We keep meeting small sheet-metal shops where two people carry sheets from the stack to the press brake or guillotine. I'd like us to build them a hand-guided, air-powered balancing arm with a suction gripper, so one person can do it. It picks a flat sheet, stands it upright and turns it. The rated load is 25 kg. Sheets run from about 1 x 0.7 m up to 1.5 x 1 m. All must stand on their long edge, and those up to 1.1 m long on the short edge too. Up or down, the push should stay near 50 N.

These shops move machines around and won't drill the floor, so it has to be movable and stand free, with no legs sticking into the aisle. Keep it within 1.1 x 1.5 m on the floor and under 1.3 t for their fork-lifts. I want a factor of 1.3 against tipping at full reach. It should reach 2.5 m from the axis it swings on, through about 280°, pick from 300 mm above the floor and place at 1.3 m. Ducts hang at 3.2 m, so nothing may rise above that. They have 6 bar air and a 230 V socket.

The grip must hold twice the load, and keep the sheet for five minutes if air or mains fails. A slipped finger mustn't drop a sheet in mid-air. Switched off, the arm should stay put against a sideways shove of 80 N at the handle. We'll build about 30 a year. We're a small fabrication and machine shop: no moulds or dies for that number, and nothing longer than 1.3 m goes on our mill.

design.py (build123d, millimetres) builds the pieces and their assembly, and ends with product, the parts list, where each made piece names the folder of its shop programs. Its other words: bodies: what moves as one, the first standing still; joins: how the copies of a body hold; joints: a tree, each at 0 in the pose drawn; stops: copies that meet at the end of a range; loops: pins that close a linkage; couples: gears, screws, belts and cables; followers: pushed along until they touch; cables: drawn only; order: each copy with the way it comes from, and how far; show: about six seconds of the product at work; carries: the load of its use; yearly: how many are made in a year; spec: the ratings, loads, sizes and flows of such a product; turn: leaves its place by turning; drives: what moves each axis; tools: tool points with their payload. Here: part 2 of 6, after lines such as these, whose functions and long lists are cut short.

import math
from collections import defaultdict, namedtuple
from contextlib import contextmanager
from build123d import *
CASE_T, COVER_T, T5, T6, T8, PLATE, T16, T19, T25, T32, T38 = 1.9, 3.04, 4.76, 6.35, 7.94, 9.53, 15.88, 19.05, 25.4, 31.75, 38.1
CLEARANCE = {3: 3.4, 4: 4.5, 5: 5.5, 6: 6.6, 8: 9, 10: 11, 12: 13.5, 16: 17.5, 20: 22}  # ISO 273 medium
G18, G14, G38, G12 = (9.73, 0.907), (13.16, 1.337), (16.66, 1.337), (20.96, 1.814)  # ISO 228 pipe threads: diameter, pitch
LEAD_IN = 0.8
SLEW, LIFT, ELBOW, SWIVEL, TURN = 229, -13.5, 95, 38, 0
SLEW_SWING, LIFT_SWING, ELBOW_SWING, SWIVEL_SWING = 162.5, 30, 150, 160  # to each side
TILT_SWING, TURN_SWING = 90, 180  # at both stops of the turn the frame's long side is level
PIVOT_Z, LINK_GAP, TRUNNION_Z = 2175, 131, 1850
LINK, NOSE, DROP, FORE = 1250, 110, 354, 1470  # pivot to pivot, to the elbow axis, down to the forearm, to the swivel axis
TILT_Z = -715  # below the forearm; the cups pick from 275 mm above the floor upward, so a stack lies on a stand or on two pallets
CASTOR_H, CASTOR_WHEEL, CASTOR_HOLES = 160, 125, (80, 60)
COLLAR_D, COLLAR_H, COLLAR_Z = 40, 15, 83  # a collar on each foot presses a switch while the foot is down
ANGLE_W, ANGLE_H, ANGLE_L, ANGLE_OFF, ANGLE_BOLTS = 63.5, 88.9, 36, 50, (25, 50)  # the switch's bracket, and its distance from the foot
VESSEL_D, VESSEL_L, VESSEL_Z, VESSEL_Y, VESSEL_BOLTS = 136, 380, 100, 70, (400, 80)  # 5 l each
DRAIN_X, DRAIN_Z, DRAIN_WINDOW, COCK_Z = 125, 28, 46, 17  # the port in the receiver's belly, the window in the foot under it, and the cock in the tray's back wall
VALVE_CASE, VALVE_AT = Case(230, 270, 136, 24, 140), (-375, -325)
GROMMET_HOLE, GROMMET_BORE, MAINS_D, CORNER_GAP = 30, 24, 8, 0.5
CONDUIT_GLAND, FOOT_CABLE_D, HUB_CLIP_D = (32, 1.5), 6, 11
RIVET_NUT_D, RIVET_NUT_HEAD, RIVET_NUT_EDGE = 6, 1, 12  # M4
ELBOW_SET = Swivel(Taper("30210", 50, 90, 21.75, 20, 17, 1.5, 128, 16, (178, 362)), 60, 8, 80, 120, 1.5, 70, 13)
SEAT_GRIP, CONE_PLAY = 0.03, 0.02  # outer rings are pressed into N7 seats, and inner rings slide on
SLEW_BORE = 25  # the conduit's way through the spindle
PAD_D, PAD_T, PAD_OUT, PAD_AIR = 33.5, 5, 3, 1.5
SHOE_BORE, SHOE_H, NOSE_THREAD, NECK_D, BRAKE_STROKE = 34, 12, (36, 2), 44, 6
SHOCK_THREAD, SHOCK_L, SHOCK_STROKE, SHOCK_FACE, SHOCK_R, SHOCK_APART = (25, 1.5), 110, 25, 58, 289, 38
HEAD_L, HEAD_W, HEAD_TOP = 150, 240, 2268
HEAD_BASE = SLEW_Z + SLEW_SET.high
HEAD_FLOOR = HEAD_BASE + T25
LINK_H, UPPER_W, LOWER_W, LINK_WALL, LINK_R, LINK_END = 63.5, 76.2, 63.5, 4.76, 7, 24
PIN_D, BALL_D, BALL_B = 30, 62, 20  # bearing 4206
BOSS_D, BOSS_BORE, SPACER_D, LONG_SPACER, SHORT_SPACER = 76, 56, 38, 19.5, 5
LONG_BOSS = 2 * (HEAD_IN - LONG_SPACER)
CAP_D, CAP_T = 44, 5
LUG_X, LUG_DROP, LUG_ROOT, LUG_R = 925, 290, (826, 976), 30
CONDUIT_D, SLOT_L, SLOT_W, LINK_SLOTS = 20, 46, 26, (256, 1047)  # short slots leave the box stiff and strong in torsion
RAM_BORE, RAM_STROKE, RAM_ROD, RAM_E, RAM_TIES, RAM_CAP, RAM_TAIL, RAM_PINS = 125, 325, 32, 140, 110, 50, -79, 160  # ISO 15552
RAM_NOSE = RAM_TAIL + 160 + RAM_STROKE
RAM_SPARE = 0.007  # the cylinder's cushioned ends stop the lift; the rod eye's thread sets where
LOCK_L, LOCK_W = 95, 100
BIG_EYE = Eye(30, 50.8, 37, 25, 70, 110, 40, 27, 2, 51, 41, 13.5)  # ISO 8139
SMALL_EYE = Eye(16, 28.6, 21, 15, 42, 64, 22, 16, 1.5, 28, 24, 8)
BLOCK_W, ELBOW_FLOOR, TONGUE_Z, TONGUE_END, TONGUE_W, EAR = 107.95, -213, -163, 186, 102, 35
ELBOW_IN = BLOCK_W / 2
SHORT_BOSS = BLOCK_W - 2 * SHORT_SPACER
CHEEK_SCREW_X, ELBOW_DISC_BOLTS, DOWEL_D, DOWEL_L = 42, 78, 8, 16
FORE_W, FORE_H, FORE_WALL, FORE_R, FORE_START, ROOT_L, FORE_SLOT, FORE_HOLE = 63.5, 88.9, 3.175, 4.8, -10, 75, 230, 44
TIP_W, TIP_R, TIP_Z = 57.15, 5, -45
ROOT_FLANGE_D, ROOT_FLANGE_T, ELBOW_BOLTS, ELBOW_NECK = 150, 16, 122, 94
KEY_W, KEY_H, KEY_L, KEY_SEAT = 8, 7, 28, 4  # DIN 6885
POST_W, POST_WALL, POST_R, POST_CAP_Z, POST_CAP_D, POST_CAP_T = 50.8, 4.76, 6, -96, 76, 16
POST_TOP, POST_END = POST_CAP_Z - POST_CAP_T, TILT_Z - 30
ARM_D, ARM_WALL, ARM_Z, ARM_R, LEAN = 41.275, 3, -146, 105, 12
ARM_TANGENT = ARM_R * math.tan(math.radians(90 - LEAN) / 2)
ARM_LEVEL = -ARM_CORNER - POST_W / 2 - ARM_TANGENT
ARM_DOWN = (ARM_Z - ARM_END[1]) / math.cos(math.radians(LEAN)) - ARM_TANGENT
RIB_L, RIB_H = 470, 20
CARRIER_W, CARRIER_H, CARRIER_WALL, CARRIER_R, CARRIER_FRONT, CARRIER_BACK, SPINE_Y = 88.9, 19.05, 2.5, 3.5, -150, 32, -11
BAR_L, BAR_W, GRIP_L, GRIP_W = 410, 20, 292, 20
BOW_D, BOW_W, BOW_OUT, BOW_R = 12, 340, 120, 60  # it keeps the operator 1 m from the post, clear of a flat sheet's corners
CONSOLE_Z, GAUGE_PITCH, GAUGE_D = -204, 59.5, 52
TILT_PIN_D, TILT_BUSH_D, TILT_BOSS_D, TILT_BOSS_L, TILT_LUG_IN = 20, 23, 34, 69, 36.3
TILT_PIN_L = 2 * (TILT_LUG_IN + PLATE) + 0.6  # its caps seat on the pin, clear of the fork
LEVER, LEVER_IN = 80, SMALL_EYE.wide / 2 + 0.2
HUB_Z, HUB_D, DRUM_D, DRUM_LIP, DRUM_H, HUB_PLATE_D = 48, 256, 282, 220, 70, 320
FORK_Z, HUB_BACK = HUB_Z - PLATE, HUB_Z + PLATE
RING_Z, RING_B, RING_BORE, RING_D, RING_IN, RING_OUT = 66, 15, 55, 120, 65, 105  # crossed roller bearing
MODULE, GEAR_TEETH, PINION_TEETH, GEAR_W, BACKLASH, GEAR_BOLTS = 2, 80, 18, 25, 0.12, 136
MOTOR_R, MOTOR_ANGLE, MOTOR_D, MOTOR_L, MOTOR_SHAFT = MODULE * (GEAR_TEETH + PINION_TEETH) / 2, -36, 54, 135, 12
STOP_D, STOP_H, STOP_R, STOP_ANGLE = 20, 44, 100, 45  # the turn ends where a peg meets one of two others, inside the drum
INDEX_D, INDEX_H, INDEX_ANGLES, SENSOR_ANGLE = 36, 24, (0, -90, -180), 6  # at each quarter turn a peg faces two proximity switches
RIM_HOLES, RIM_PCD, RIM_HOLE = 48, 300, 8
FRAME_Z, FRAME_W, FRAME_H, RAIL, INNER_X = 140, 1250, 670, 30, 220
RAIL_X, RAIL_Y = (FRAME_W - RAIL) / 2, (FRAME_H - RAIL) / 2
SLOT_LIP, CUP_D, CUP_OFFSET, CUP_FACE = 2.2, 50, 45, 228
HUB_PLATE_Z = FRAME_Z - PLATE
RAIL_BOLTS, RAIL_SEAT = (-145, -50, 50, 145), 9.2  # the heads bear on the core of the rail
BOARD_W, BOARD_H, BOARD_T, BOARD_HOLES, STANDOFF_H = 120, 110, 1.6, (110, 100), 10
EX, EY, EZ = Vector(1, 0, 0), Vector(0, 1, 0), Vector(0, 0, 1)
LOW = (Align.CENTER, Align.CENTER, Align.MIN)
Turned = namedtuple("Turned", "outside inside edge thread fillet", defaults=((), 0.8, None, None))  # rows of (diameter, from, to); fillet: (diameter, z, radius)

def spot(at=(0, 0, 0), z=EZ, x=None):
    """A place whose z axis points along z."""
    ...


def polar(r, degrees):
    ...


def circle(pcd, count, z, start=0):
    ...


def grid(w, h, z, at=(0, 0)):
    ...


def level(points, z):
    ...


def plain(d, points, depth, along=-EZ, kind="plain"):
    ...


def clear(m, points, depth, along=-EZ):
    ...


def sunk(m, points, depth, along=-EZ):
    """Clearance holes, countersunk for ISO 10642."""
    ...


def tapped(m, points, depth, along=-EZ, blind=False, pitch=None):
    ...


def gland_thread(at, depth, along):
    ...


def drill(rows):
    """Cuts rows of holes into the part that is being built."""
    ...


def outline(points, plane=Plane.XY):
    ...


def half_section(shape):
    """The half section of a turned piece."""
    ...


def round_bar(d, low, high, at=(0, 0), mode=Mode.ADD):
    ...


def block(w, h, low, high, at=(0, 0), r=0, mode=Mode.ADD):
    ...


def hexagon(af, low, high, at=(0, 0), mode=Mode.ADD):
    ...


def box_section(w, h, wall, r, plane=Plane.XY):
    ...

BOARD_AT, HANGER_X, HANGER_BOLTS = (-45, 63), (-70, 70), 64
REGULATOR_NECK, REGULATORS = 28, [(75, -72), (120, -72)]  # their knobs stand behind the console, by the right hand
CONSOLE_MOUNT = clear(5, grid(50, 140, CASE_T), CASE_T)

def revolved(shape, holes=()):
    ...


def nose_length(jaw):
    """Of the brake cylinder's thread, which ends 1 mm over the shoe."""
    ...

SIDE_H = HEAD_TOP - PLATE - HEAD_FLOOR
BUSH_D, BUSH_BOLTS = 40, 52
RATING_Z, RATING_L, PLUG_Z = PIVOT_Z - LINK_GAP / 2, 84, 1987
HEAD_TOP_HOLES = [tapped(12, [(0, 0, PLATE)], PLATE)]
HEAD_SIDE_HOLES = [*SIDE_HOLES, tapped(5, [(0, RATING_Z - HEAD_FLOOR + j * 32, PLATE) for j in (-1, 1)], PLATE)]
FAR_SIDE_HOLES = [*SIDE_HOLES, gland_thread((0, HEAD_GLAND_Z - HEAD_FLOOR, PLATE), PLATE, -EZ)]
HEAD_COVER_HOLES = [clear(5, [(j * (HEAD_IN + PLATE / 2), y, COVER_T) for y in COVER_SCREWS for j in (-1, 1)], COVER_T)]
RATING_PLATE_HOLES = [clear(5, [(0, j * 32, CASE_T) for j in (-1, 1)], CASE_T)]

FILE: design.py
def side_plate(holes):
    with BuildPart() as side:
        block(HEAD_L, SIDE_H, 0, PLATE, (0, SIDE_H / 2))
        drill(holes)
    return side.part


def make_head_side():
    return side_plate(HEAD_SIDE_HOLES)


def make_far_head_side():
    return side_plate(FAR_SIDE_HOLES)


def make_head_top():
    with BuildPart() as top:
        block(HEAD_L, HEAD_W, 0, PLATE)
        drill(HEAD_TOP_HOLES)
    return top.part


def make_head_cover():
    window = [(44, 2259), (44, 2030), (100, 1968), (100, 1750), (72, 1710)]  # the links' slot runs into the cylinder's window
    with BuildPart() as cover:
        block(HEAD_W + 8, HEAD_TOP - HEAD_BASE, 0, COVER_T, (0, (HEAD_TOP + HEAD_BASE) / 2 - HEAD_FLOOR), 4)
        with BuildSketch() as opening:
            Polygon(*[(x, z - HEAD_FLOOR) for x, z in window[::-1]], *[(-x, z - HEAD_FLOOR) for x, z in window], align=None)
            fillet(opening.vertices(), 6)
        extrude(amount=COVER_T, mode=Mode.SUBTRACT)
        drill(HEAD_COVER_HOLES)
    return cover.part


def make_rating_plate():
    with BuildPart() as plate:
        block(42, RATING_L, 0, CASE_T, r=3)
        drill(RATING_PLATE_HOLES)
    return plate.part


TRUNNION_BUSH = Turned([(BUSH_D - 0.03, RAM_PINS / 2 + 0.5 - HEAD_W / 2, 0), (66, 0, 6)], [(25.06, RAM_PINS / 2 + 0.5 - HEAD_W / 2, 6)], 0.8)
TRUNNION_BUSH_HOLES = [clear(5, circle(BUSH_BOLTS, 4, 6, 45), 6)]


def make_trunnion_bush():
    return revolved(TRUNNION_BUSH, TRUNNION_BUSH_HOLES)


# ================================================================ links and pins
LINK_CLAMPS = [(172, 17.5, 0), (1139, 5, -25)]  # the screw of each conduit clamp, and the conduit's slope through it
LOWER_LINK_HOLES = [tapped(5, [(x, -LOWER_W / 2, z) for x, z, _ in LINK_CLAMPS], LINK_WALL, EY)]


def link_tube(w, slots=(), holes=()):
    """A box tube whose ends are coped to the bosses."""
    with BuildPart() as tube:
        extrude(box_section(w, LINK_H, LINK_WALL, LINK_R, Plane.YZ.offset(LINK_END)), LINK - 2 * LINK_END)
        with Locations(spot((0, 0, 0), EY), spot((LINK, 0, 0), EY)):
            Cylinder(BOSS_D / 2, w, mode=Mode.SUBTRACT)
        if slots:  # the conduit runs inside
            with BuildSketch(Plane.XZ.offset(w / 2)):
                with Locations(*[(x, 0) for x in slots]):
                    SlotOverall(SLOT_L, SLOT_W)
            extrude(amount=-LINK_WALL, mode=Mode.SUBTRACT)
        drill(holes)
    return tube.part


def make_upper_link():
    return link_tube(UPPER_W)


def make_lower_link():
    return link_tube(LOWER_W, LINK_SLOTS, LOWER_LINK_HOLES)


def boss(long):
    return Turned([(BOSS_D, 0, long)], [(BALL_D - SEAT_GRIP, 0, BALL_B), (BOSS_BORE, BALL_B, long - BALL_B), (BALL_D - SEAT_GRIP, long - BALL_B, long)], 0.8)


def pin(d, long, short=0.4):
    """short: by so much its caps can draw up what it holds."""
    low, high = short / 2, long - short / 2
    return Turned([(d, low, high)], (), 1), [tapped(10, [(0, 0, low)], 19, EZ, blind=True), tapped(10, [(0, 0, high)], 19, blind=True)]


def spacer(gap):
    """Goes in from outside through the fork's bore, which centres it, and carries the pin."""
    return Turned([(SPACER_D - 0.03, 0, gap + PLATE)], [(PIN_D, 0, gap + PLATE)], LEAD_IN)


def sleeve(long):
    """The boss's bore centres it until the pin is in; its necks touch the inner rings only."""
    return Turned([(SPACER_D, 0, 3), (BOSS_BORE - 0.8, 3, long - 3), (SPACER_D, long - 3, long)], [(PIN_D + 0.2, 0, long)], LEAD_IN)


HEAD_BOSS, ELBOW_BOSS, LONG_SPACER_RING, SHORT_SPACER_RING = boss(LONG_BOSS), boss(SHORT_BOSS), spacer(LONG_SPACER), spacer(SHORT_SPACER)
HEAD_SLEEVE, ELBOW_SLEEVE = sleeve(LONG_BOSS - 2 * BALL_B), sleeve(SHORT_BOSS - 2 * BALL_B)
HEAD_PIN, HEAD_PIN_HOLES = pin(PIN_D - 0.02, HEAD_W)
ELBOW_PIN, ELBOW_PIN_HOLES = pin(PIN_D - 0.02, BLOCK_W + 2 * PLATE)
LUG_PIN, LUG_PIN_HOLES = pin(PIN_D - 0.02, UPPER_W + 2 * PLATE)
TILT_PIN, TILT_PIN_HOLES = pin(TILT_PIN_D - 0.04, TILT_PIN_L, 0)
PIN_CAP = Turned([(CAP_D, 0, CAP_T)], [(CLEARANCE[10], 0, CAP_T)], 0.8)


def make_head_boss():
    return revolved(HEAD_BOSS)


def make_elbow_boss():
    return revolved(ELBOW_BOSS)


def make_long_spacer():
    return revolved(LONG_SPACER_RING)


def make_short_spacer():
    return revolved(SHORT_SPACER_RING)


def make_head_sleeve():  # between the two inner rings
    return revolved(HEAD_SLEEVE)


def make_elbow_sleeve():
    return revolved(ELBOW_SLEEVE)


def make_head_pin():
    return revolved(HEAD_PIN, HEAD_PIN_HOLES)


def make_elbow_pin():
    return revolved(ELBOW_PIN, ELBOW_PIN_HOLES)


def make_lug_pin():
    return revolved(LUG_PIN, LUG_PIN_HOLES)


def make_tilt_pin():
    return revolved(TILT_PIN, TILT_PIN_HOLES)


def make_pin_cap():
    return revolved(PIN_CAP)


LUG_PLATE_HOLES = [
    plain(SPACER_D, [(LUG_X, -LUG_DROP, PLATE)], PLATE, kind="bored"),
    plain(10, [(LUG_X + x + i * 16, y, PLATE) for x, y in ((-6, -180), (0, -250)) for i in (-1, 1)], PLATE)]


def make_lug_plate():
    with BuildPart() as lug:
        with BuildSketch():
            Polygon((LUG_X - LUG_R, -LUG_DROP), (LUG_X + LUG_R, -LUG_DROP), (LUG_ROOT[1], LINK_H / 2 - LINK_R), (LUG_ROOT[0], LINK_H / 2 - LINK_R), align=None)
            with Locations((LUG_X, -LUG_DROP)):
                Circle(LUG_R)
        extrude(amount=PLATE)
        drill(LUG_PLATE_HOLES)
    return lug.part


# ================================================================ elbow and forearm
ELBOW_CHEEK_HOLES = [
    plain(SPACER_D, [(0, 0, PLATE), (0, -LINK_GAP, PLATE)], PLATE, kind="bored"),
    clear(6, [(NOSE + CHEEK_SCREW_X, TONGUE_Z, PLATE)], PLATE)]  # this screw holds it to the housing for welding


def make_elbow_cheek():
    front = NOSE + ELBOW_IN
    with BuildPart() as cheek:
        with BuildSketch() as face:
            Polygon((-EAR, EAR), (-EAR, -LINK_GAP - 22), (48, ELBOW_FLOOR), (front, ELBOW_FLOOR), (front, ELBOW_FLOOR + ELBOW_SET.high), (52, EAR), align=None)
            fillet([v for v in face.vertices() if v.X < 0 or v.Y > 0], 16)
        extrude(amount=PLATE)
        drill(ELBOW_CHEEK_HOLES)
    return cheek.part


FORE_END, FORE_CLAMP = FORE - TIP_W / 2, 150
FOREARM_HOLES = [plain(FORE_HOLE, [(FORE - FORE_SLOT, 0, -FORE_H / 2)], FORE_WALL, EZ), tapped(5, [(FORE - FORE_CLAMP, 17.5, -FORE_H / 2)], FORE_WALL, EZ)]  # the conduit's way out, and its clamp


def make_forearm():
    with BuildPart() as tube:
        extrude(box_section(FORE_W, FORE_H, FORE_WALL, FORE_R, Plane.YZ.offset(FORE_START)), FORE_END - FORE_START)
        drill(FOREARM_HOLES)
    return tube.part


def make_forearm_cheek():  # carries the side wall on past the swivel's housing; the tube is too long to notch
    with BuildPart() as cheek:
        block(TIP_W - 2, FORE_H - 2, 0, COVER_T, (-1, 0), 1)
    return cheek.part


ROOT_WAY = -8
FOREARM_ROOT_HOLES = [plain(CONDUIT_GLAND[0] - CONDUIT_GLAND[1], [(FORE_START, 0, ROOT_WAY)], ROOT_L - 12, -EX, "eased"), gland_thread((FORE_START - ROOT_L, 0, ROOT_WAY), 12, EX)]
ROOT_FLANGE = Turned([(ROOT_FLANGE_D, 0, ROOT_FLANGE_T)], [(40, 0, ROOT_FLANGE_T)], 1)
ROOT_FLANGE_HOLES = [tapped(10, circle(ELBOW_BOLTS, 6, ROOT_FLANGE_T), ROOT_FLANGE_T)]


def make_forearm_root():
    with BuildPart() as root:
        block(ROOT_L, FORE_W, -FORE_H / 2, FORE_H / 2, (FORE_START - ROOT_L / 2, 0))
        drill(FOREARM_ROOT_HOLES)
    return root.part


def make_root_flange():
    return revolved(ROOT_FLANGE, ROOT_FLANGE_HOLES)


# ================================================================ post and console
POST_CAP, POST_CAP_HOLES = Turned([(POST_CAP_D, 0, POST_CAP_T)], [(25, 0, POST_CAP_T)], 1), [tapped(8, circle(54, 4, POST_CAP_T, 45), POST_CAP_T)]
TILT_BOSS = Turned([(TILT_BOSS_D - 0.1, 0, TILT_BOSS_L)], [(TILT_BUSH_D, 0, TILT_BOSS_L)], 0.5)


def make_post_cap():
    return revolved(POST_CAP, POST_CAP_HOLES)


def make_post():
    with BuildPart() as tube:
        extrude(box_section(POST_W, POST_W, POST_WALL, POST_R, Plane.XY.offset(POST_END)), POST_TOP - POST_END)
        with Locations(spot((0, 0, TILT_Z), EX)):
            Cylinder(TILT_BOSS_D / 2, POST_W, mode=Mode.SUBTRACT)
    return tube.part


def make_tilt_boss():
    return revolved(TILT_BOSS)


def make_console_arm():
    """Starts along x, and bends down toward -z."""
    corner = ARM_LEVEL + ARM_TANGENT
    run, fall = polar(ARM_DOWN + ARM_TANGENT, LEAN - 90)
    with BuildPart() as arm:
        with BuildLine(Plane.XZ):
            FilletPolyline((0, 0), (corner, 0), (corner + run, fall), radius=ARM_R)
        with BuildSketch(Plane.YZ):
            Circle(ARM_D / 2)
            Circle(ARM_D / 2 - ARM_WALL, mode=Mode.SUBTRACT)
        sweep()
    return arm.part


def make_arm_rib():
    with BuildPart() as rib:
        extrude(outline([(0, 0), (RIB_L, 0), (RIB_L, RIB_H), (16, RIB_H), (16, POST_TOP - ARM_Z - ARM_D / 2), (0, POST_TOP - ARM_Z - ARM_D / 2)]), PLATE, dir=EZ)
    return rib.part


HANGER_DROP = ARM_Z - VALVE_AT[1] - VALVE_CASE.h / 2
HANGER_HOLES = [tapped(6, [(i * HANGER_BOLTS / 2, -HANGER_DROP, PLATE / 2) for i in (-1, 1)], 12, EY, blind=True)]


def make_box_hanger():
    with BuildPart() as hanger:
        with BuildSketch():
            Polygon((-42, -HANGER_DROP), (42, -HANGER_DROP), (42, 22 - HANGER_DROP), (28, -6), (-28, -6), (-42, 22 - HANGER_DROP), align=None)
            Circle(ARM_D / 2, mode=Mode.SUBTRACT)
        extrude(amount=PLATE)
        drill(HANGER_HOLES)
    return hanger.part


def eye_plate(foot, eye, r, holes, t=PLATE):
    """A lug from a straight foot (from x, to x, at y) to a round nose about the eye."""
    with BuildPart() as lug:
        with BuildSketch():
            Polygon((eye[0] - r, eye[1]), (eye[0] + r, eye[1]), (foot[1], foot[2]), (foot[0], foot[2]), align=None)
            with Locations(eye):
                Circle(r)
        extrude(amount=t)
        drill(holes)
    return lug.part


TILTER_LUG_HOLES = [plain(SMALL_EYE.d, [(0, 0, T8)], T8, kind="reamed")]
HUB_LUG_HOLES = [plain(TILT_PIN_D, [(0, 0, PLATE)], PLATE, kind="reamed")]
HUB_LEVER_HOLES = [plain(SMALL_EYE.d, [(LEVER, -LEVER, PLATE)], PLATE, kind="reamed")]
FORK_SCREWS = [(i * x, y) for x, y in ((22, -49), (34, 56), (31, 100)) for i in (-1, 1)]
FORK_PLATE_HOLES = [tapped(6, level(FORK_SCREWS, PLATE), PLATE)]


def make_tilter_lug():
    """Its lower edge clears the flange of the cylinder's rear eye."""
    return eye_plate((-16, 34, LEVER - POST_W / 2), (0, 0), 17, TILTER_LUG_HOLES, T8)


def make_hub_lug():
    return eye_plate((-36, 36, FORK_Z), (0, 0), 23, HUB_LUG_HOLES)


def make_hub_lever():
    return eye_plate((56, 112, FORK_Z), (LEVER, -LEVER), 18, HUB_LEVER_HOLES)


def make_fork_plate():
    """Lugs and levers are welded to it, and then reamed in line."""
    side = [(51, -60), (51, 66), (38, 118)]
    with BuildPart() as plate:
        with BuildSketch() as face:
            Polygon(*side, *[(-x, y) for x, y in side[::-1]], align=None)
            fillet(face.vertices(), 8)
            RectangleRounded(70, 76, 4, mode=Mode.SUBTRACT)  # clears the post's foot and the roller bearing's screws
        extrude(amount=PLATE)
        drill(FORK_PLATE_HOLES)
    return plate.part


SPINE_L = GRIP_L + 2 * T6
CARRIER_CHEEK_HOLES = [plain(6.6, [(-64, -23, COVER_T), (-112, -22, COVER_T)], COVER_T)]
SPINE_HOLES = [tapped(5, [(x, y + CONSOLE_Z + CARRIER_H + SPINE_L, PLATE) for x, y, _ in CONSOLE_MOUNT.points], PLATE)]
HANDLE_BAR_HOLES = [plain(5.5, [(i * (BAR_L - GRIP_W) / 2, 0, T6) for i in (-1, 1)], T6)]
GRIP_HOLES = [tapped(5, [(0, 0, 0)], 14, EZ), tapped(5, [(0, 0, GRIP_L)], 14)]


def make_carrier_arm():
    with BuildPart() as tube:
        extrude(box_section(CARRIER_W, CARRIER_H, CARRIER_WALL, CARRIER_R), CARRIER_BACK - CARRIER_FRONT)
    return tube.part


def make_carrier_cheek():
    """Braces the upper arm to the spine; it is stepped to clear the handle bar."""
    step = CARRIER_FRONT + BAR_W + 4
    with BuildPart() as cheek:
        with BuildSketch() as face:
            Polygon((CARRIER_FRONT, 0), (CARRIER_FRONT, 1 - CARRIER_H), (step, 1 - CARRIER_H), (step, -29), (-72, -29), (SPINE_Y, -42), (CARRIER_BACK, -42), (CARRIER_BACK, 0), align=None)
            fillet([v for v in face.vertices() if (v.X, v.Y) in ((CARRIER_FRONT, 0), (CARRIER_BACK, -42))], 12)
        extrude(amount=COVER_T)
        drill(CARRIER_CHEEK_HOLES)
    return cheek.part


def make_carrier_spine():
    with BuildPart() as spine:
        block(CARRIER_W, SPINE_L, 0, PLATE, (0, SPINE_L / 2))
        drill(SPINE_HOLES)
    return spine.part


def make_handle_bar():
    with BuildPart() as bar:
        block(BAR_L + 4, BAR_W + 2, 0, T6, r=3)
        drill(HANDLE_BAR_HOLES)
    return bar.part


def make_bow():
    with BuildPart() as bow:
        with BuildLine(Plane.XZ):
            FilletPolyline((0, 0), (0, BOW_OUT), (BOW_W, BOW_OUT), (BOW_W, 0), radius=BOW_R)
        with BuildSketch():
            Circle(BOW_D / 2)
        sweep()
    return bow.part


def slotted(w, mouth, lip, room, deep, floor):
    """The outline of a square T-slot profile: the slot's mouth and lip, its width behind the lip, its depth and its floor."""
    a = w / 2
    side = [(1 - a, a), (-mouth / 2, a), (-mouth / 2, a - lip), (-room / 2, a - lip), (-room / 2, a - deep + (room - floor) / 2), (-floor / 2, a - deep)]
    side += [(-x, y) for x, y in side[::-1]]
    for _ in range(3):
        side += [(y, -x) for x, y in side[-12:]]
    return side[::-1]


GRIP_SECTION, GRIP_CORE = slotted(GRIP_W, 6.2, 1.8, 11, 6.1, 5.4), 4.2
RAIL_SECTION, RAIL_CORE = slotted(RAIL, 8.2, SLOT_LIP, 16.5, 9, 8.5), 6.8  # 30 x 30, slot 8


def profile(section, core, long, holes=()):
    with BuildPart() as rail:
        with BuildSketch():
            Polygon(*section, align=None)
            Circle(core / 2, mode=Mode.SUBTRACT)
        extrude(amount=long)
        drill(holes)
    return rail.part


def make_grip():
    return profile(GRIP_SECTION, GRIP_CORE, GRIP_L, GRIP_HOLES)


# ================================================================ hub
DRUM_BOLTS, MOTOR_BOLTS, STUB_H = 238, 40, RING_Z - HUB_BACK
GEAR_TIP, PINION_TIP = MODULE * (GEAR_TEETH + 2), MODULE * (PINION_TEETH + 2)
SPACER_H = HUB_PLATE_Z - RING_Z - GEAR_W
CLIP_ANGLES, CLIP_R, MOTOR_AT = (160, 205, 252), 96, polar(MOTOR_R, MOTOR_ANGLE)
STOP_APART = TURN_SWING / 2 + 2 * math.degrees(math.asin(STOP_D / 2 / STOP_R))
FORK_FIXING, RING_FIXING, DRUM_FIXING = clear(6, level(FORK_SCREWS, PLATE), PLATE), clear(5, circle(RING_IN, 8, 0, 22.5), PLATE, EZ), clear(5, circle(DRUM_BOLTS, 6, 0), PLATE, EZ)
MOTOR_FIXING = sunk(5, [(x + MOTOR_AT[0], y + MOTOR_AT[1], z) for x, y, z in circle(MOTOR_BOLTS, 4, PLATE, 45 + MOTOR_ANGLE)], PLATE)
STOP_FIXING = clear(10, [(*polar(STOP_R, STOP_ANGLE + TURN_SWING / 2 + i * STOP_APART), 0) for i in (-1, 1)], PLATE, EZ)
SENSORS, SENSOR_GAP, SENSOR_L = [polar(STOP_R, j * SENSOR_ANGLE) for j in (-1, 1)], 2, 65  # both see a peg within 4.4 degrees of square
HUB_DISC_HOLES = [
    FORK_FIXING, RING_FIXING, DRUM_FIXING, MOTOR_FIXING, STOP_FIXING, plain(12.3, level(SENSORS, PLATE), PLATE),
    plain(24, [(*MOTOR_AT, PLATE)], PLATE, kind="reamed"), plain(20, [(0, 0, PLATE)], PLATE, kind="reamed"),
    tapped(4, [(*polar(CLIP_R, a), 0) for a in CLIP_ANGLES], PLATE, EZ)]
HUB_STUB = Turned([(19.97, -5, 0), (76, 0, STUB_H), (RING_BORE - 0.02, STUB_H, STUB_H + 10)], (), 0.5)
HUB_STUB_HOLES = [clear(5, circle(RING_IN, 8, STUB_H, 22.5), STUB_H)]
HUB_DRUM = Turned([(DRUM_D, 0, DRUM_H)], [(DRUM_LIP + 6, 0, 7), (DRUM_D - 8, 7, DRUM_H)], 1)
HUB_DRUM_HOLES = [tapped(5, circle(DRUM_BOLTS, 6, 7), 7)]
GEAR = Turned([(GEAR_TIP, 0, GEAR_W)], [(RING_D + 0.02, 0, RING_B), (94, RING_B, GEAR_W)], 0.5)
GEAR_HOLES = [tapped(5, circle(RING_OUT, 8, GEAR_W), GEAR_W - RING_B), tapped(6, circle(GEAR_BOLTS, 6, GEAR_W, 30), GEAR_W)]
PINION, PINION_KEYWAY = Turned([(PINION_TIP, 0, GEAR_W)], [(MOTOR_SHAFT + 0.02, 0, GEAR_W)], 0.3), (4, 7.8)
HUB_SPACER = Turned([(GEAR_BOLTS + 14, 0, SPACER_H)], [(GEAR_BOLTS - 14, 0, SPACER_H)], 0.8)
HUB_SPACER_HOLES = [clear(6, circle(GEAR_BOLTS, 6, SPACER_H, 30), SPACER_H)]
PEG_FIXING, INDEX_FIXING = clear(10, [(*polar(STOP_R, STOP_ANGLE), PLATE)], PLATE), sunk(6, [(*polar(STOP_R, a), PLATE) for a in INDEX_ANGLES], PLATE)
HUB_PLATE_HOLES = [
    sunk(6, circle(GEAR_BOLTS, 6, PLATE, 30), PLATE), tapped(6, [(x, 0, PLATE) for x in RAIL_BOLTS], PLATE), PEG_FIXING, INDEX_FIXING,
    plain(RIM_HOLE, [p for p in circle(RIM_PCD, RIM_HOLES, PLATE, 180 / RIM_HOLES) if abs(p[1]) > RAIL / 2], PLATE)]
TURN_STOP, TURN_STOP_HOLES = Turned([(STOP_D, 0, STOP_H)]), [tapped(10, [(0, 0, 0)], 19, EZ, blind=True)]
INDEX_PEG, INDEX_PEG_HOLES = Turned([(INDEX_D, 0, INDEX_H)]), [tapped(6, [(0, 0, 0)], 10, EZ, blind=True)]


def make_hub_disc():
    with BuildPart() as disc:
        round_bar(HUB_D, 0, PLATE)
        drill(HUB_DISC_HOLES)
    return disc.part


def make_hub_stub():
    return revolved(HUB_STUB, HUB_STUB_HOLES)


def make_hub_drum():
    return revolved(HUB_DRUM, HUB_DRUM_HOLES)


def tooth_gaps(teeth):
    """The gaps of an involute spur gear of 20 degrees, with a tooth on the x axis."""
    pitch_r, pressure = MODULE * teeth / 2, math.radians(20)
    base, root, tip = pitch_r * math.cos(pressure), pitch_r - 1.25 * MODULE, pitch_r + MODULE + 0.5

    def flank(r, side):
        roll = math.acos(min(base / r, 1))
        half = math.pi / teeth / 2 + BACKLASH / 2 / pitch_r + math.tan(roll) - roll - math.tan(pressure) + pressure
        return polar(r, 180 / teeth + side * math.degrees(half))

    start = max(base, root + 0.4)
    with BuildSketch(mode=Mode.PRIVATE) as gap:
        with BuildLine():
            for side in (-1, 1):
                ThreePointArc(flank(start, side), flank((start + tip) / 2, side), flank(tip, side))
            Line(flank(tip, -1), flank(tip, 1))
            Polyline(flank(start, -1), flank(root, -1), flank(root, 1), flank(start, 1))
        make_face()
    with BuildSketch() as gaps:
        add([gap.sketch.rotate(Axis.Z, 360 * k / teeth) for k in range(teeth)])
    return gaps.sketch


def make_turn_gear():
    with BuildPart() as gear:
        revolve(half_section(GEAR), Axis.Z)
        extrude(tooth_gaps(GEAR_TEETH), GEAR_W, dir=EZ, mode=Mode.SUBTRACT)
        drill(GEAR_HOLES)
    return gear.part


def make_turn_pinion():
    with BuildPart() as pinion:
        revolve(half_section(PINION), Axis.Z)
        extrude(tooth_gaps(PINION_TEETH), GEAR_W, dir=EZ, mode=Mode.SUBTRACT)
        block(PINION_KEYWAY[1], PINION_KEYWAY[0], 0, GEAR_W, (PINION_KEYWAY[1] / 2, 0), mode=Mode.SUBTRACT)
    return pinion.part


def make_hub_spacer():
    return revolved(HUB_SPACER, HUB_SPACER_HOLES)


def make_turn_stop():
    return revolved(TURN_STOP, TURN_STOP_HOLES)


def make_index_peg():
    return revolved(INDEX_PEG, INDEX_PEG_HOLES)


def make_hub_plate():
    with BuildPart() as plate:
        round_bar(HUB_PLATE_D, 0, PLATE)
        drill(HUB_PLATE_HOLES)
    return plate.part


# ================================================================ cup frame
MID_L, UPRIGHT_L, STUB_L = FRAME_W - 2 * RAIL, FRAME_H - 2 * RAIL, RAIL_Y - RAIL
MID_RAIL_SCREWS = [(0, RAIL / 2, MID_L / 2 + x) for x in RAIL_BOLTS]
MID_RAIL_HOLES = [clear(6, MID_RAIL_SCREWS, RAIL, -EY), plain(11, MID_RAIL_SCREWS, RAIL_SEAT, -EY, "counterbore")]
CORNER_SCREWS = [(0, 0), (44, 0), (0, 44)]
TEE_SCREWS = [(-38, 0), (38, 0), (0, 26), (0, 46)]
CROSS_SCREWS = [(-42, 0), (42, 0), (0, -46), (0, -26), (0, 26), (0, 46)]
CORNER_PLATE_HOLES, TEE_PLATE_HOLES, CROSS_PLATE_HOLES = ([clear(6, level(at, T5), T5)] for at in (CORNER_SCREWS, TEE_SCREWS, CROSS_SCREWS))
CUP_BRACKET_HOLES = [clear(6, [(0, 0, T5)], T5), plain(14.3, [(CUP_OFFSET, 0, T5)], T5)]


def make_long_rail():
    return profile(RAIL_SECTION, RAIL_CORE, FRAME_W)


def make_middle_rail():
    return profile(RAIL_SECTION, RAIL_CORE, MID_L, MID_RAIL_HOLES)


def make_end_rail():
    return profile(RAIL_SECTION, RAIL_CORE, UPRIGHT_L)


def make_short_rail():
    return profile(RAIL_SECTION, RAIL_CORE, STUB_L)


def joint_plate(points, holes):
    with BuildPart() as plate:
        with BuildSketch() as face:
            Polygon(*points, align=None)
            fillet(face.vertices(), 3)
        extrude(amount=T5)
        drill(holes)
    return plate.part


def make_corner_plate():
    return joint_plate([(-15, -15), (60, -15), (60, 17), (17, 60), (-15, 60)], CORNER_PLATE_HOLES)


def make_tee_plate():
    return joint_plate([(-55, -15), (55, -15), (55, 19), (19, 58), (-19, 58), (-55, 19)], TEE_PLATE_HOLES)


def make_cross_plate():
    return joint_plate([(20, -58), (58, -20), (58, 20), (20, 58), (-20, 58), (-58, 20), (-58, -20), (-20, -58)], CROSS_PLATE_HOLES)


def make_cup_bracket():
    return joint_plate([(-15, -17), (CUP_OFFSET + 17, -17), (CUP_OFFSET + 17, 17), (-15, 17)], CUP_BRACKET_HOLES)


# ================================================================ bought parts
CAP_HEADS = {3: (5.5, 2.5), 4: (7, 3), 5: (8.5, 4), 6: (10, 5), 8: (13, 6), 10: (16, 8), 12: (18, 10), 16: (24, 14)}  # head, key
BUTTON_HEADS = {3: (5.7, 1.65, 2), 4: (7.6, 2.2, 2.5), 5: (9.5, 2.75, 3), 6: (10.5, 3.3, 4)}  # head, height, key
NUTS = {4: (7, 3.2), 8: (13, 6.8), 10: (16, 8.4), 12: (18, 10.8), 20: (30, 10)}  # across flats, height

def make_cap_screw(m, long):
    head, key = CAP_HEADS[m]
    with BuildPart() as screw:
        revolve(half_section(Turned([(m, -long, 0), (head, 0, m)], (), m / 12)), Axis.Z)
        hexagon(key, 0.45 * m, m, mode=Mode.SUBTRACT)
    return screw.part


def make_button_screw(m, long):
    head, high, key = BUTTON_HEADS[m]
    with BuildPart() as screw:
        revolve(outline([(0, -long), (0.4 * m, -long), (m / 2, m / 10 - long), (m / 2, 0), (head / 2, 0), (head / 2, 0.15 * high), (0.38 * head, 0.7 * high), (0.65 * key, high), (0, high)], Plane.XZ), Axis.Z)
        hexagon(key, 0.35 * high, high, mode=Mode.SUBTRACT)
    return screw.part


def make_countersunk_screw(m, long):
    with BuildPart() as screw:
        revolve(outline([(0, -long), (0.4 * m, -long), (m / 2, m / 10 - long), (m / 2, -0.62 * m), (1.12 * m, 0), (0, 0)], Plane.XZ), Axis.Z)
        hexagon(m - 2, -0.4 * m, 0, mode=Mode.SUBTRACT)
    return screw.part


def make_hexagon_bolt(m, long):
    with BuildPart() as bolt:
        round_bar(m, -long, 0)
        hexagon(NUTS[m][0], 0, 0.64 * m)
    return bolt.part


def make_nut(m, af, high):
    with BuildPart() as nut:
        hexagon(af, 0, high)
        round_bar(m, 0, high, mode=Mode.SUBTRACT)
    return nut.part


def make_lock_nut(m):
    af, high = NUTS[m]
    with BuildPart() as nut:
        hexagon(af, 0, high)
        with Locations((0, 0, high)):
            Cone(0.47 * af, 0.4 * af, 0.3 * m, align=LOW)
        round_bar(m, 0, 2 * high, mode=Mode.SUBTRACT)
    return nut.part


SHOULDER_SCREWS = {10: (8, 13, 16, 7), 16: (12, 18, 24, 10)}  # ISO 7379: thread and its length, head and its height


def make_shoulder_screw(d, long):
    m, tail, head, high = SHOULDER_SCREWS[d]
    with BuildPart() as screw:
        revolve(half_section(Turned([(m, -long - tail, -long), (d - 0.03, -long, 0), (head, 0, high)], (), 0.3)), Axis.Z)
        hexagon(d / 2, 0.4 * high, high, mode=Mode.SUBTRACT)
    return screw.part


def make_buffer(b):
    return revolved(Turned([(b.d, 0, b.high)], [(b.bore, 0, b.high)], 1))


def make_shock_body():
    """z = 0 is its face, the fixed stop."""
    with BuildPart() as body:
        revolve(half_section(Turned([(SHOCK_THREAD[0], -SHOCK_L, 0)])), Axis.Z)
        round_bar(18.1, -20 - SHOCK_STROKE, -10, mode=Mode.SUBTRACT)
        round_bar(8.1, -10, 0, mode=Mode.SUBTRACT)
    return body.part


def make_shock_plunger():
    return revolved(Turned([(18, -20, -10), (8, -10, SHOCK_STROKE)]))


def make_dowel():
    return revolved(Turned([(DOWEL_D, 0, DOWEL_L)]))


def make_screw_plug():
    with BuildPart() as plug:  # DIN 908
        revolve(half_section(Turned([(20, -14, 0), (25, 0, 4)])), Axis.Z)
        hexagon(10, -3.5, 4, mode=Mode.SUBTRACT)
    return plug.part


def make_grease_nipple():
    with BuildPart() as nipple:  # DIN 71412 A
        revolve(outline([(0, -5.5), (3, -5.5), (3, 3), (2.45, 4.4), (2.45, 5.8), (3.25, 6.8), (3.25, 7.9), (1.6, 10.5), (0, 10.5)], Plane.XZ), Axis.Z)
        hexagon(7, 0, 3)
    return nipple.part


def make_set_screw(m, long):
    with BuildPart() as screw:
        revolve(half_section(Turned([(m, -long, 0)], (), 0.6)), Axis.Z)
        hexagon(m / 2, -0.45 * m, 0, mode=Mode.SUBTRACT)
    return screw.part


def nut_lock(s):
    return [tapped(5, [(s.nut_d / 2, 0, s.nut_h / 2)], (s.nut_d - s.bearing.d) / 2 + 0.5, -EX)]


def make_slotted_nut(s):
    with BuildPart() as nut:
        revolve(half_section(Turned([(s.nut_d, 0, s.nut_h)], [(s.bearing.d, 0, s.nut_h)], 0.8)), Axis.Z)
        with PolarLocations(s.nut_d / 2, 4, 45):
            Box(5, 6, s.nut_h, align=LOW, mode=Mode.SUBTRACT)
        drill(nut_lock(s))
    return nut.part


def raceway(b, z):
    return (b.apex + z) * math.tan(math.radians(b.angle))


def make_taper_cup(b):
    with BuildPart() as cup:
        revolve(outline([(raceway(b, 0), 0), (b.D / 2 - 0.8, 0), (b.D / 2, 0.8), (b.D / 2, b.C), (raceway(b, b.C), b.C)], Plane.XZ), Axis.Z)
    return cup.part


def make_taper_cone(b):
    """The inner ring with its rollers and cage."""
    low, high, rib = b.T - 0.85 * b.B, b.T - 0.2 * b.B, b.d / 2 + 0.22 * (b.D - b.d)
    with BuildPart() as cone:
        revolve(outline([(b.d / 2, b.T - b.B), (b.d / 2 + 3, b.T - b.B), (b.d / 2 + 3, low), (raceway(b, low) - 0.04, low), (raceway(b, high) - 0.04, high),
                         (rib, high), (rib, b.T), (b.d / 2 + b.r, b.T), (b.d / 2, b.T - b.r)], Plane.XZ), Axis.Z)
    return cone.part


def make_lip_seal(s):
    r, lip = s.bearing.D / 2, s.shoulder / 2
    with BuildPart() as seal:
        revolve(outline([(lip + 1, 0), (r, 0), (r, -s.seal), (r - 1.5, -s.seal), (r - 1.5, -1.5), (lip + 2.5, -1.5), (lip + 2.5, 1 - s.seal), (lip, 1 - s.seal), (lip, 2 - s.seal)], Plane.XZ), Axis.Z)
    return seal.part


def make_ball_outer():
    return revolved(Turned([(BALL_D, -BALL_B, 0)], [(40.4, -BALL_B, 2.46 - BALL_B), (54.1, 2.46 - BALL_B, -2.46), (40.4, -2.46, 0)], 0.5))


def make_ball_inner():
    """The inner ring with its two rows of balls."""
    return revolved(Turned([(40.3, -BALL_B, 2.5 - BALL_B), (54, 2.5 - BALL_B, -2.5), (40.3, -2.5, 0)], [(PIN_D, -BALL_B, 0)], 0.5))


RING_SCREWS = clear(5, circle(RING_OUT, 8, 5.4), RING_B - 5.4, EZ)
RING_THREADS = [tapped(5, circle(RING_IN, 8, 0, 22.5), RING_B, EZ)]


def make_roller_outer():
    with BuildPart() as ring:
        revolve(outline([(42.75, 0), (59.2, 0), (60, 0.8), (60, 14.2), (59.2, RING_B), (42.75, RING_B), (42.75, 11.7), (46.8, 7.5), (42.75, 3.3)], Plane.XZ), Axis.Z)
        drill([RING_SCREWS, plain(9.5, circle(RING_OUT, 8, 0), 5.4, EZ)])
    return ring.part


def make_roller_inner():
    with BuildPart() as ring:
        revolve(outline([(28.3, 0), (42.25, 0), (42.25, 3.3), (42.65, 3.3), (46.7, 7.5), (42.65, 11.7), (42.25, 11.7), (42.25, RING_B), (RING_BORE / 2, RING_B), (RING_BORE / 2, 0.8)], Plane.XZ), Axis.Z)
        drill(RING_THREADS)
    return ring.part


def make_flanged_bush():
    """It is wrapped oversize, to be pressed into an H7 bore."""
    return revolved(Turned([(TILT_BUSH_D + 0.05, -20, 0), (30, 0, 1.5)], [(TILT_PIN_D, -20, 1.5)], 0.3))


def make_key():
    with BuildPart() as key:
        with BuildSketch():
            SlotOverall(KEY_L - 0.1, KEY_W - 0.02)
        extrude(amount=KEY_H)
    return key.part


def make_rivet_nut():
    return revolved(Turned([(RIVET_NUT_D, -8.7, 0), (9, 0, RIVET_NUT_HEAD)], [(4, -8.7, -4.2), (4.7, -4.2, RIVET_NUT_HEAD)], 0))


def make_cable_gland():
    with BuildPart() as gland:
        round_bar(16, -8, 0)
        hexagon(20, 0, 16)
        round_bar(17, 16, 22)
        round_bar(MAINS_D, -8, 22, mode=Mode.SUBTRACT)
    return gland.part


GLAND_TAIL, GLAND_NOSE = 9, 35


def make_conduit_gland():
    with BuildPart() as gland:
        round_bar(CONDUIT_GLAND[0], -GLAND_TAIL, GLAND_NOSE)
        round_bar(CONDUIT_D, -GLAND_TAIL, GLAND_NOSE, mode=Mode.SUBTRACT)
        fillet(gland.edges().group_by(Axis.Z)[-1], 2.8)
        hexagon(36, 0, 8)
        hexagon(36, 10, 22)
        round_bar(CONDUIT_D, 0, 22, mode=Mode.SUBTRACT)
    return gland.part


def make_conduit_bush():
    """It is moulded oversize, to be pressed into a drilled hole."""
    return revolved(Turned([(SLEW_BORE + 0.2, -15, 0), (32, 0, 3)], [(22, -15, 3)], 0.5))


def make_mains_plug():
    """It lies along x, and the cord leaves at the origin."""
    with BuildPart() as plug:
        block(40, 36, -11, 11, (-32, 0), 6)
        with Locations(spot(z=-EX)):
            Cone(5, 8, 12, align=LOW)
        with Locations(*[spot((-52, y, 0), -EX) for y in (-9.5, 9.5)]):
            Cylinder(2.4, 19, align=LOW)
    return plug.part


def make_grommet():
    return revolved(Turned([(GROMMET_HOLE + 3, -CASE_T - 2.5, -CASE_T), (GROMMET_HOLE, -CASE_T, 0), (GROMMET_HOLE + 6, 0, 2.5)], [(GROMMET_BORE, -CASE_T - 2.5, 2.5)], 0.6))


def make_edge_grommet(long, wide, wall):
    """Lines a slot or a hole in a tube's wall; z = 0 is the outside."""
    with BuildPart() as grommet:
        for grow, low, high, mode in ((0, -wall, 0, Mode.ADD), (5, 0, 2, Mode.ADD), (2, -wall - 1.5, -wall, Mode.ADD), (-3, -wall - 1.5, 2, Mode.SUBTRACT)):
            with BuildSketch(Plane.XY.offset(low)):
                SlotOverall(long + grow, wide + grow) if long > wide else Circle((wide + grow) / 2)
            extrude(amount=high - low, mode=mode)
    return grommet.part


def make_earth_lug():
    with BuildPart() as lug:
        round_bar(8, 0, 0.8)
        block(12, 4, 0, 0.8, (6, 0))
        with Locations(spot((8, 0, 2.2), EX)):
            Cylinder(2.2, 8, align=LOW)
        round_bar(4.3, 0, 1, mode=Mode.SUBTRACT)
    return lug.part


def make_toothed_washer():
    return revolved(Turned([(8, 0, 0.5)], [(4.3, 0, 0.5)], 0))


def make_eye_bolt():  # it lifts the head with its arm; the platform goes by fork-lift
    with BuildPart() as bolt:  # DIN 580
        round_bar(12, -20.5, 0)
        round_bar(30, 0, 10)
        with Locations(spot((0, 0, 27), EY)):
            Torus(21, 6)
    return bolt.part


CASTOR_PLATE_T, CASTOR_TRAIL = 6, 38
CASTOR_SCREWS = clear(10, grid(*CASTOR_HOLES, -CASTOR_PLATE_T), CASTOR_PLATE_T, EZ)
CASTOR_AXLE = (-CASTOR_TRAIL, 0, CASTOR_WHEEL / 2 - CASTOR_H)


def make_castor_fork():
    x, _, z = CASTOR_AXLE
    with BuildPart() as fork:
        block(104, 84, -CASTOR_PLATE_T, 0, r=8)
        round_bar(70, -26, -CASTOR_PLATE_T)
        for y in (-24, 29):
            extrude(outline([(-22, -20), (x - 16, z + 20), (x - 16, z - 14), (x + 16, z - 14), (22, -50), (22, -20)], Plane.XZ.offset(y - 5)), 5, dir=-EY)
        with Locations(spot(CASTOR_AXLE, EY)):
            Cylinder(6, 66)
        drill([CASTOR_SCREWS])
    return fork.part


def make_castor_wheel():
    with BuildPart() as wheel:
        with Locations(spot(CASTOR_AXLE, EY)):
            Cylinder(CASTOR_WHEEL / 2, 45)
            fillet(wheel.edges().filter_by(GeomType.CIRCLE), 4)
            Cylinder(14, 47.8)
            Cylinder(6.1, 48, mode=Mode.SUBTRACT)
    return wheel.part


FOOT_TOP = CASTOR_H + 30


def make_levelling_foot():
    with BuildPart() as foot:
        revolve(outline([(0, 0), (40, 0), (40, 8), (16, 24), (10, 24), (10, FOOT_TOP), (0, FOOT_TOP)], Plane.XZ), Axis.Z)
        hexagon(24, 28, 42)
    return foot.part


def make_foot_collar():
    return revolved(Turned([(COLLAR_D, 0, COLLAR_H)], [(20, 0, COLLAR_H)], 1.5))


FOOT_SWITCH_LEADS = [(i * 7, 0, -55) for i in (-1, 1)]


def make_foot_switch():
    """z = 0 is the shoulder that lies on the bracket."""
    roller = ANGLE_OFF + T6 - COLLAR_D / 2 - 5
    with BuildPart() as switch:
        block(30, 18, -45, 0, r=2)
        round_bar(12, 0, 18)
        round_bar(8, 18, roller)
        with Locations(spot((0, 0, roller), EY)):
            Cylinder(5, 4)
        for x, y, z in FOOT_SWITCH_LEADS:
            round_bar(11, z, -45, (x, y))
    return switch.part


VESSEL_SCREWS, VESSEL_PORTS, VESSEL_TOP = clear(6, grid(*VESSEL_BOLTS, 4), 4), (60, 100), VESSEL_Z + VESSEL_D / 2 + 12
RECEIVER_PORTS = [tapped(G14[0], [(0, 0, VESSEL_TOP)], 10, pitch=G14[1]), tapped(G14[0], [(DRAIN_X, 0, DRAIN_Z)], 10, EZ, pitch=G14[1])]  # safety valve and drain


def make_vessel(ports, sockets=()):
    with BuildPart() as tank:
        with Locations(spot((0, 0, VESSEL_Z), EX)):
            Cylinder(VESSEL_D / 2, VESSEL_L)
        fillet(tank.edges().filter_by(GeomType.CIRCLE), 50)
        for i in (-1, 1):
            block(120, VESSEL_BOLTS[1] + 20, 0, 4, (i * (VESSEL_BOLTS[0] / 2 - 52), 0))
            block(10, 70, 4, VESSEL_Z - 36, (i * 95, 0))
        for x in ports:  # push-in elbows
            round_bar(18, VESSEL_TOP - 20, VESSEL_TOP + 16, (x, 0))
        for row in sockets:
            with Locations(spot(row.points[0], row.along)):
                Cylinder(11, 20, align=LOW)
        drill([VESSEL_SCREWS, *sockets, plain(DRAIN_WINDOW, [(DRAIN_X, 0, 4)], 4)])
    return tank.part


COCK_ENDS = -20, 42


def make_drain_cock():
    with BuildPart() as cock:
        control_neck(12, -COCK_ENDS[0])
        hexagon(17, 0, 30)
        round_bar(11, 30, COCK_ENDS[1])
        with Locations(spot((0, 0, 20), EY)):
            Cylinder(4, 14, align=LOW)
        block(26, 6, 17, 23, (0, 17), 2)  # handle
    return cock.part


def make_safety_valve():
    with BuildPart() as valve:
        revolve(half_section(Turned([(G14[0], -9, 0), (15, 0, 30), (6, 30, 38)], (), 0.5)), Axis.Z)
        hexagon(17, 0, 8)
    return valve.part


FILTER_THREADS = [tapped(5, [(i * 19, 27, 0) for i in (-1, 1)], 10, -EY)]


def make_filter_regulator():
    with BuildPart() as unit:
        block(54, 54, -25, 25, r=5)
        revolve(half_section(Turned([(12, -152, -135), (46, -135, -25)], (), 4)), Axis.Z)  # bowl and drain
        revolve(half_section(Turned([(44, 25, 45), (38, 45, 80)], (), 3)), Axis.Z)  # bonnet and knob
        with Locations(spot((0, -27, 0), -EY)):
            Cylinder(20, 18, align=LOW)  # gauge
        with Locations(spot((-27, 0, 0), -EX)):
            Cylinder(11, 30, align=LOW)  # shut-off sleeve
        block(14, 16, -16, 8, (34, 0), 2)  # outlet elbow
        drill(FILTER_THREADS)
    return unit.part


def unit_threads(apart):
    return [tapped(4, [(i * apart / 2, 0, 0) for i in (-1, 1)], 8, EZ)]


def make_power_supply():
    with BuildPart() as unit:
        block(99, 82, 0, 30, r=1)
        block(14, 60, 14, 30, (-43, 0), mode=Mode.SUBTRACT)  # terminals
        with Locations(*[(x, 0, 29) for x in range(-24, 44, 8)]):
            Box(3, 60, 1, align=LOW, mode=Mode.SUBTRACT)  # vents
        drill(unit_threads(56))
    return unit.part


def make_breaker():
    with BuildPart() as unit:
        block(82, 36, 0, 48)
        block(45, 36, 48, 68)
        block(10, 30, 68, 77)
        drill(unit_threads(50))
    return unit.part


def make_battery_module():
    with BuildPart() as unit:
        block(110, 84, 0, 90, r=2)
        block(70, 14, 76, 90, (0, 35), mode=Mode.SUBTRACT)  # terminals
        drill(unit_threads(70))
    return unit.part


def make_terminal_strip(ways, pitch):
    with BuildPart() as unit:
        block(44, ways * pitch + 2, 0, 34)
        with Locations((0, 0, 28)):
            with GridLocations(24, pitch, 2, ways):
                Cylinder(2.5, 6, align=LOW, mode=Mode.SUBTRACT)
        drill(unit_threads(30))
    return unit.part


def make_safety_relay():  # it lies on its side
    with BuildPart() as unit:
        block(114, 99, 0, 22.5, r=1)
        for j in (-1, 1):
            block(16, 22, 2, 22.5, (-49, j * 38.5), mode=Mode.SUBTRACT)  # terminals
        drill(unit_threads(100))
    return unit.part


def make_solenoid_valve():
    with BuildPart() as unit:
        block(36, 50, 0, 27, r=2)
        block(22, 34, 2, 32, (0, -40), 3)  # coil
        block(20, 24, 32, 56, (0, -42), 2)  # plug
        for y in (-12, 12):  # inlet and outlet
            round_bar(14, 27, 45, (0, y))
        drill(unit_threads(26))
    return unit.part


def make_selector_valve():
    with BuildPart() as unit:
        block(36, 30, 0, 26, r=2)
        block(22, 30, 2, 30, (0, -29), 3)  # coil
        for x in (-12, 0, 12):  # the loaded and the empty pressure, and between them the outlet
            round_bar(10, 26, 40, (x, 0))
        drill(unit_threads(22))
    return unit.part


def make_float_valve():
    with BuildPart() as unit:
        block(70, 36, 0, 40, r=2)
        for i in (-1, 1):
            round_bar(20, 40, 60, (24 * i, 7))  # the 12 mm ports
            round_bar(14, 40, 56, (24 * i, -10.5))  # their branches to the throttle
        block(22, 20, 40, 72, (0, -7), 2)  # coil
        round_bar(10, 40, 54, (0, 11))  # pilot air
        drill(unit_threads(50))
    return unit.part


def make_creep_throttle():
    with BuildPart() as unit:
        block(34, 40, 0, 22, r=2)
        for i in (-1, 1):
            round_bar(14, 22, 38, (9 * i, -11))
        round_bar(10, 22, 44, (0, 10))  # needle
        hexagon(14, 22, 27, (0, 10))  # its lock nut
        drill(unit_threads(22))
    return unit.part


def make_load_limiter():
    with BuildPart() as unit:
        block(44, 30, 0, 28, r=3)
        revolve(half_section(Turned([(20, 28, 56)], (), 2)), Axis.Z)  # sealed cap
        for i in (-1, 1):
            round_bar(10, 28, 42, (16 * i, 0))
        drill(unit_threads(24))
    return unit.part


def make_differential_switch():
    with BuildPart() as unit:
        block(70, 30, 0, 44, r=3)
        block(22, 22, 44, 62, (-20, 0), 2)  # plug
        for x in (2, 15, 28):  # a twin port for the cylinder, and one for the booster
            round_bar(11, 44, 58, (x, 0))
        drill(unit_threads(40))
    return unit.part


DISTRIBUTOR_PORTS = range(-49, 50, 14)


def make_air_distributor():
    with BuildPart() as unit:
        block(116, 26, 0, 26, r=2)
        for x in DISTRIBUTOR_PORTS:
            round_bar(13, 26, 40, (x, 0))
        drill(unit_threads(56))
    return unit.part


def make_pressure_switch():
    with BuildPart() as unit:
        block(54, 30, 0, 34, r=2)
        block(22, 22, 34, 56, (-13, 0), 2)  # plug
        round_bar(11, 34, 48, (14, 0))  # push-in port
        drill(unit_threads(30))
    return unit.part


REGULATOR_PORTS = [tapped(G18[0], [(0, j * 9, -44) for j in (-1, 1)], 8, EZ, pitch=G18[1])]


def make_precision_regulator():
    """z = 0 is the shoulder that lies on the panel; the knob stands toward +z."""
    with BuildPart() as unit:
        block(36, 36, -44, 0, r=4)
        revolve(half_section(Turned([(REGULATOR_NECK, 0, 12), (10, 12, 20), (26, 20, 42)], (), 1)), Axis.Z)
        drill(REGULATOR_PORTS)
    return unit.part


def make_booster():
    with BuildPart() as unit:
        block(66, 66, 0, 52, r=6)
        revolve(half_section(Turned([(76, 52, 74), (20, 74, 88)], (), 3)), Axis.Z)
        drill(unit_threads(46))
    return unit.part


def make_valve_manifold():
    with BuildPart() as unit:
        block(96, 56, 0, 24)
        for x in range(-30, 31, 20):
            block(18, 110, 24, 51, (x, 0), 2)
        block(18, 20, 4, 22, (55, 16), 2)  # inlet elbow, with a branch for the regulators
        drill(unit_threads(70))
    return unit.part


def make_ejector():
    with BuildPart() as unit:
        block(70, 22, 0, 36, r=2)
        with Locations(spot((0, 11, 22), EY)):
            Cylinder(9, 42, align=LOW)  # silencer
        drill(unit_threads(40))
    return unit.part


BLOW_PORT = [tapped(G18[0], [(0, 0, 30)], 9, pitch=G18[1])]  # the third port: it is shut while the cups grip


def make_vacuum_valve():
    with BuildPart() as unit:
        block(50, 26, 0, 30, r=2)
        block(84, 20, 2, 26, r=2)  # a coil at each end
        drill(unit_threads(40) + BLOW_PORT)
    return unit.part


def make_vacuum_filter():
    with BuildPart() as unit:
        block(48, 40, 0, 44, r=4)
        with Locations(spot((0, -20, 22), -EY)):
            Cylinder(18, 50, align=LOW)  # bowl
        drill(unit_threads(30))
    return unit.part


def make_standoff():
    return make_nut(3, 5.5, STANDOFF_H)


# ---------------------------------------------------------------- cylinders and the motor
def brake_port(b):
    return 0, b.bore / 2 + 20, b.neck + 9


def make_brake_cylinder(b):
    """z = 0 is the jaw's top, into which its nose is screwed."""
    nose = nose_length(b.jaw)
    with BuildPart() as body:
        revolve(half_section(Turned([(NOSE_THREAD[0], -nose, 0), *[(NECK_D, 0, b.neck)] * (b.neck > 0), (b.bore + 12, b.neck, b.neck + b.high)], (), 1)), Axis.Z)
        with Locations(spot(brake_port(b), -EY)):
            Cylinder(6, 16, align=LOW)  # push-in port
        round_bar(b.bore, b.neck + 6, b.neck + b.high - 4, mode=Mode.SUBTRACT)
        round_bar(16.1, -nose, b.neck + 6, mode=Mode.SUBTRACT)
        drill([plain(6, [brake_port(b)], 12, -EY)])
    return body.part


def brake_stud(b):
    return -nose_length(b.jaw) - 1, -nose_length(b.jaw) - 11


def make_brake_piston(b):
    """The piston with its springs, held back by air."""
    shoulder, end = brake_stud(b)
    return revolved(Turned([(10, end, shoulder), (16, shoulder, b.neck + 6 + BRAKE_STROKE), (b.bore - 0.1, b.neck + 6 + BRAKE_STROKE, b.neck + b.high - 4)], (), 0.5))


def make_brake_pad():
    return revolved(Turned([(PAD_D, 0, PAD_T)], (), 0.3))


RAM_FRONT, RAM_BACK = RAM_NOSE - RAM_CAP, RAM_TAIL + RAM_CAP  # the ends of the barrel
RAM_NOSE_THREADS = [tapped(12, grid(RAM_TIES, RAM_TIES, RAM_NOSE), 20), tapped(12, grid(RAM_TIES, RAM_TIES, RAM_FRONT), 20, EZ)]
RAM_TAIL_THREADS = [tapped(12, grid(RAM_TIES, RAM_TIES, RAM_BACK), 20)]
TIE_ROD_ENDS = [RAM_NOSE_THREADS[1], *RAM_TAIL_THREADS]
LOCK_SPIGOT = [tapped(40, [(0, LOCK_W / 2 - 6, RAM_NOSE + 55)], 14, -EY, pitch=1.5)]
RAM_PORT = [tapped(G12[0], [(0, RAM_E / 2, RAM_TAIL + RAM_CAP / 2)], 14, -EY, pitch=G12[1])]
RAM_TAP = [tapped(G18[0], [(36, RAM_E / 2, RAM_TAIL + RAM_CAP / 2)], 9, -EY, pitch=G18[1])]  # for the pressure in the cylinder
RAM_REED = -30, 77, RAM_BACK + 35  # it opens in the stroke's last 2 mm
LOCK_SCREWS = clear(12, grid(RAM_TIES, RAM_TIES, RAM_NOSE + 14), 14)


def ram_length(angle):
    """From the trunnions to the lug's pin, and the slope of that line."""
    x = LUG_X * math.cos(math.radians(angle)) + LUG_DROP * math.sin(math.radians(angle))
    z = LUG_X * math.sin(math.radians(angle)) - LUG_DROP * math.cos(math.radians(angle)) + PIVOT_Z - TRUNNION_Z
    return math.hypot(x, z), math.degrees(math.atan2(z, x))


RAM_SHUT = ram_length(-LIFT_SWING)[0] - RAM_SPARE
RAM_SPAN, RAM_SLOPE = ram_length(LIFT)
RAM_SHOULDER = RAM_SHUT - BIG_EYE.long - BIG_EYE.nut_h


def make_ram_barrel():
    with BuildPart() as barrel:
        round_bar(RAM_BORE + 8, RAM_BACK, RAM_FRONT)
        block(RAM_PINS, 148, -22, 22, r=14)
        for x, y, _ in grid(RAM_TIES, RAM_TIES, 0):
            round_bar(12, RAM_BACK - 20, RAM_FRONT + 20, (x, y))
        with Locations(spot(z=EX)):
            Cylinder(12.5, RAM_PINS + 50)
        block(8, 6, RAM_BACK + 7, RAM_REED[2], RAM_REED[:2])  # reed switch
        round_bar(RAM_BORE, RAM_BACK, RAM_FRONT, mode=Mode.SUBTRACT)
    return barrel.part


def make_ram_tail():
    with BuildPart() as cap:
        block(RAM_E, RAM_E, RAM_TAIL, RAM_BACK, r=14)
        drill(RAM_PORT + RAM_TAP + RAM_TAIL_THREADS)
    return cap.part


def make_ram_nose():
    with BuildPart() as cap:
        block(RAM_E, RAM_E, RAM_FRONT, RAM_NOSE, r=14)
        round_bar(RAM_ROD + 0.1, RAM_FRONT, RAM_NOSE, mode=Mode.SUBTRACT)
        with Locations(spot((0, -RAM_E / 2, RAM_FRONT + RAM_CAP / 2), -EY)):
            Cylinder(11, 14, align=LOW)  # filtered vent
        drill(RAM_NOSE_THREADS)
    return cap.part


def make_ram_rod():
    return revolved(Turned([(RAM_BORE - 0.2, RAM_BACK, RAM_FRONT - RAM_STROKE), (RAM_ROD, RAM_FRONT - RAM_STROKE, RAM_SHOULDER), (BIG_EYE.thread, RAM_SHOULDER, RAM_SHOULDER + 54)], (), 1))


def make_rod_lock():
    with BuildPart() as lock:
        block(RAM_E, RAM_E, RAM_NOSE, RAM_NOSE + 14, r=14)
        block(LOCK_W - 8, LOCK_W, RAM_NOSE + 14, RAM_NOSE + LOCK_L, (0, -6), 6)
        round_bar(RAM_ROD + 0.2, RAM_NOSE, RAM_NOSE + LOCK_L, mode=Mode.SUBTRACT)
        drill([LOCK_SCREWS, *LOCK_SPIGOT])
    return lock.part
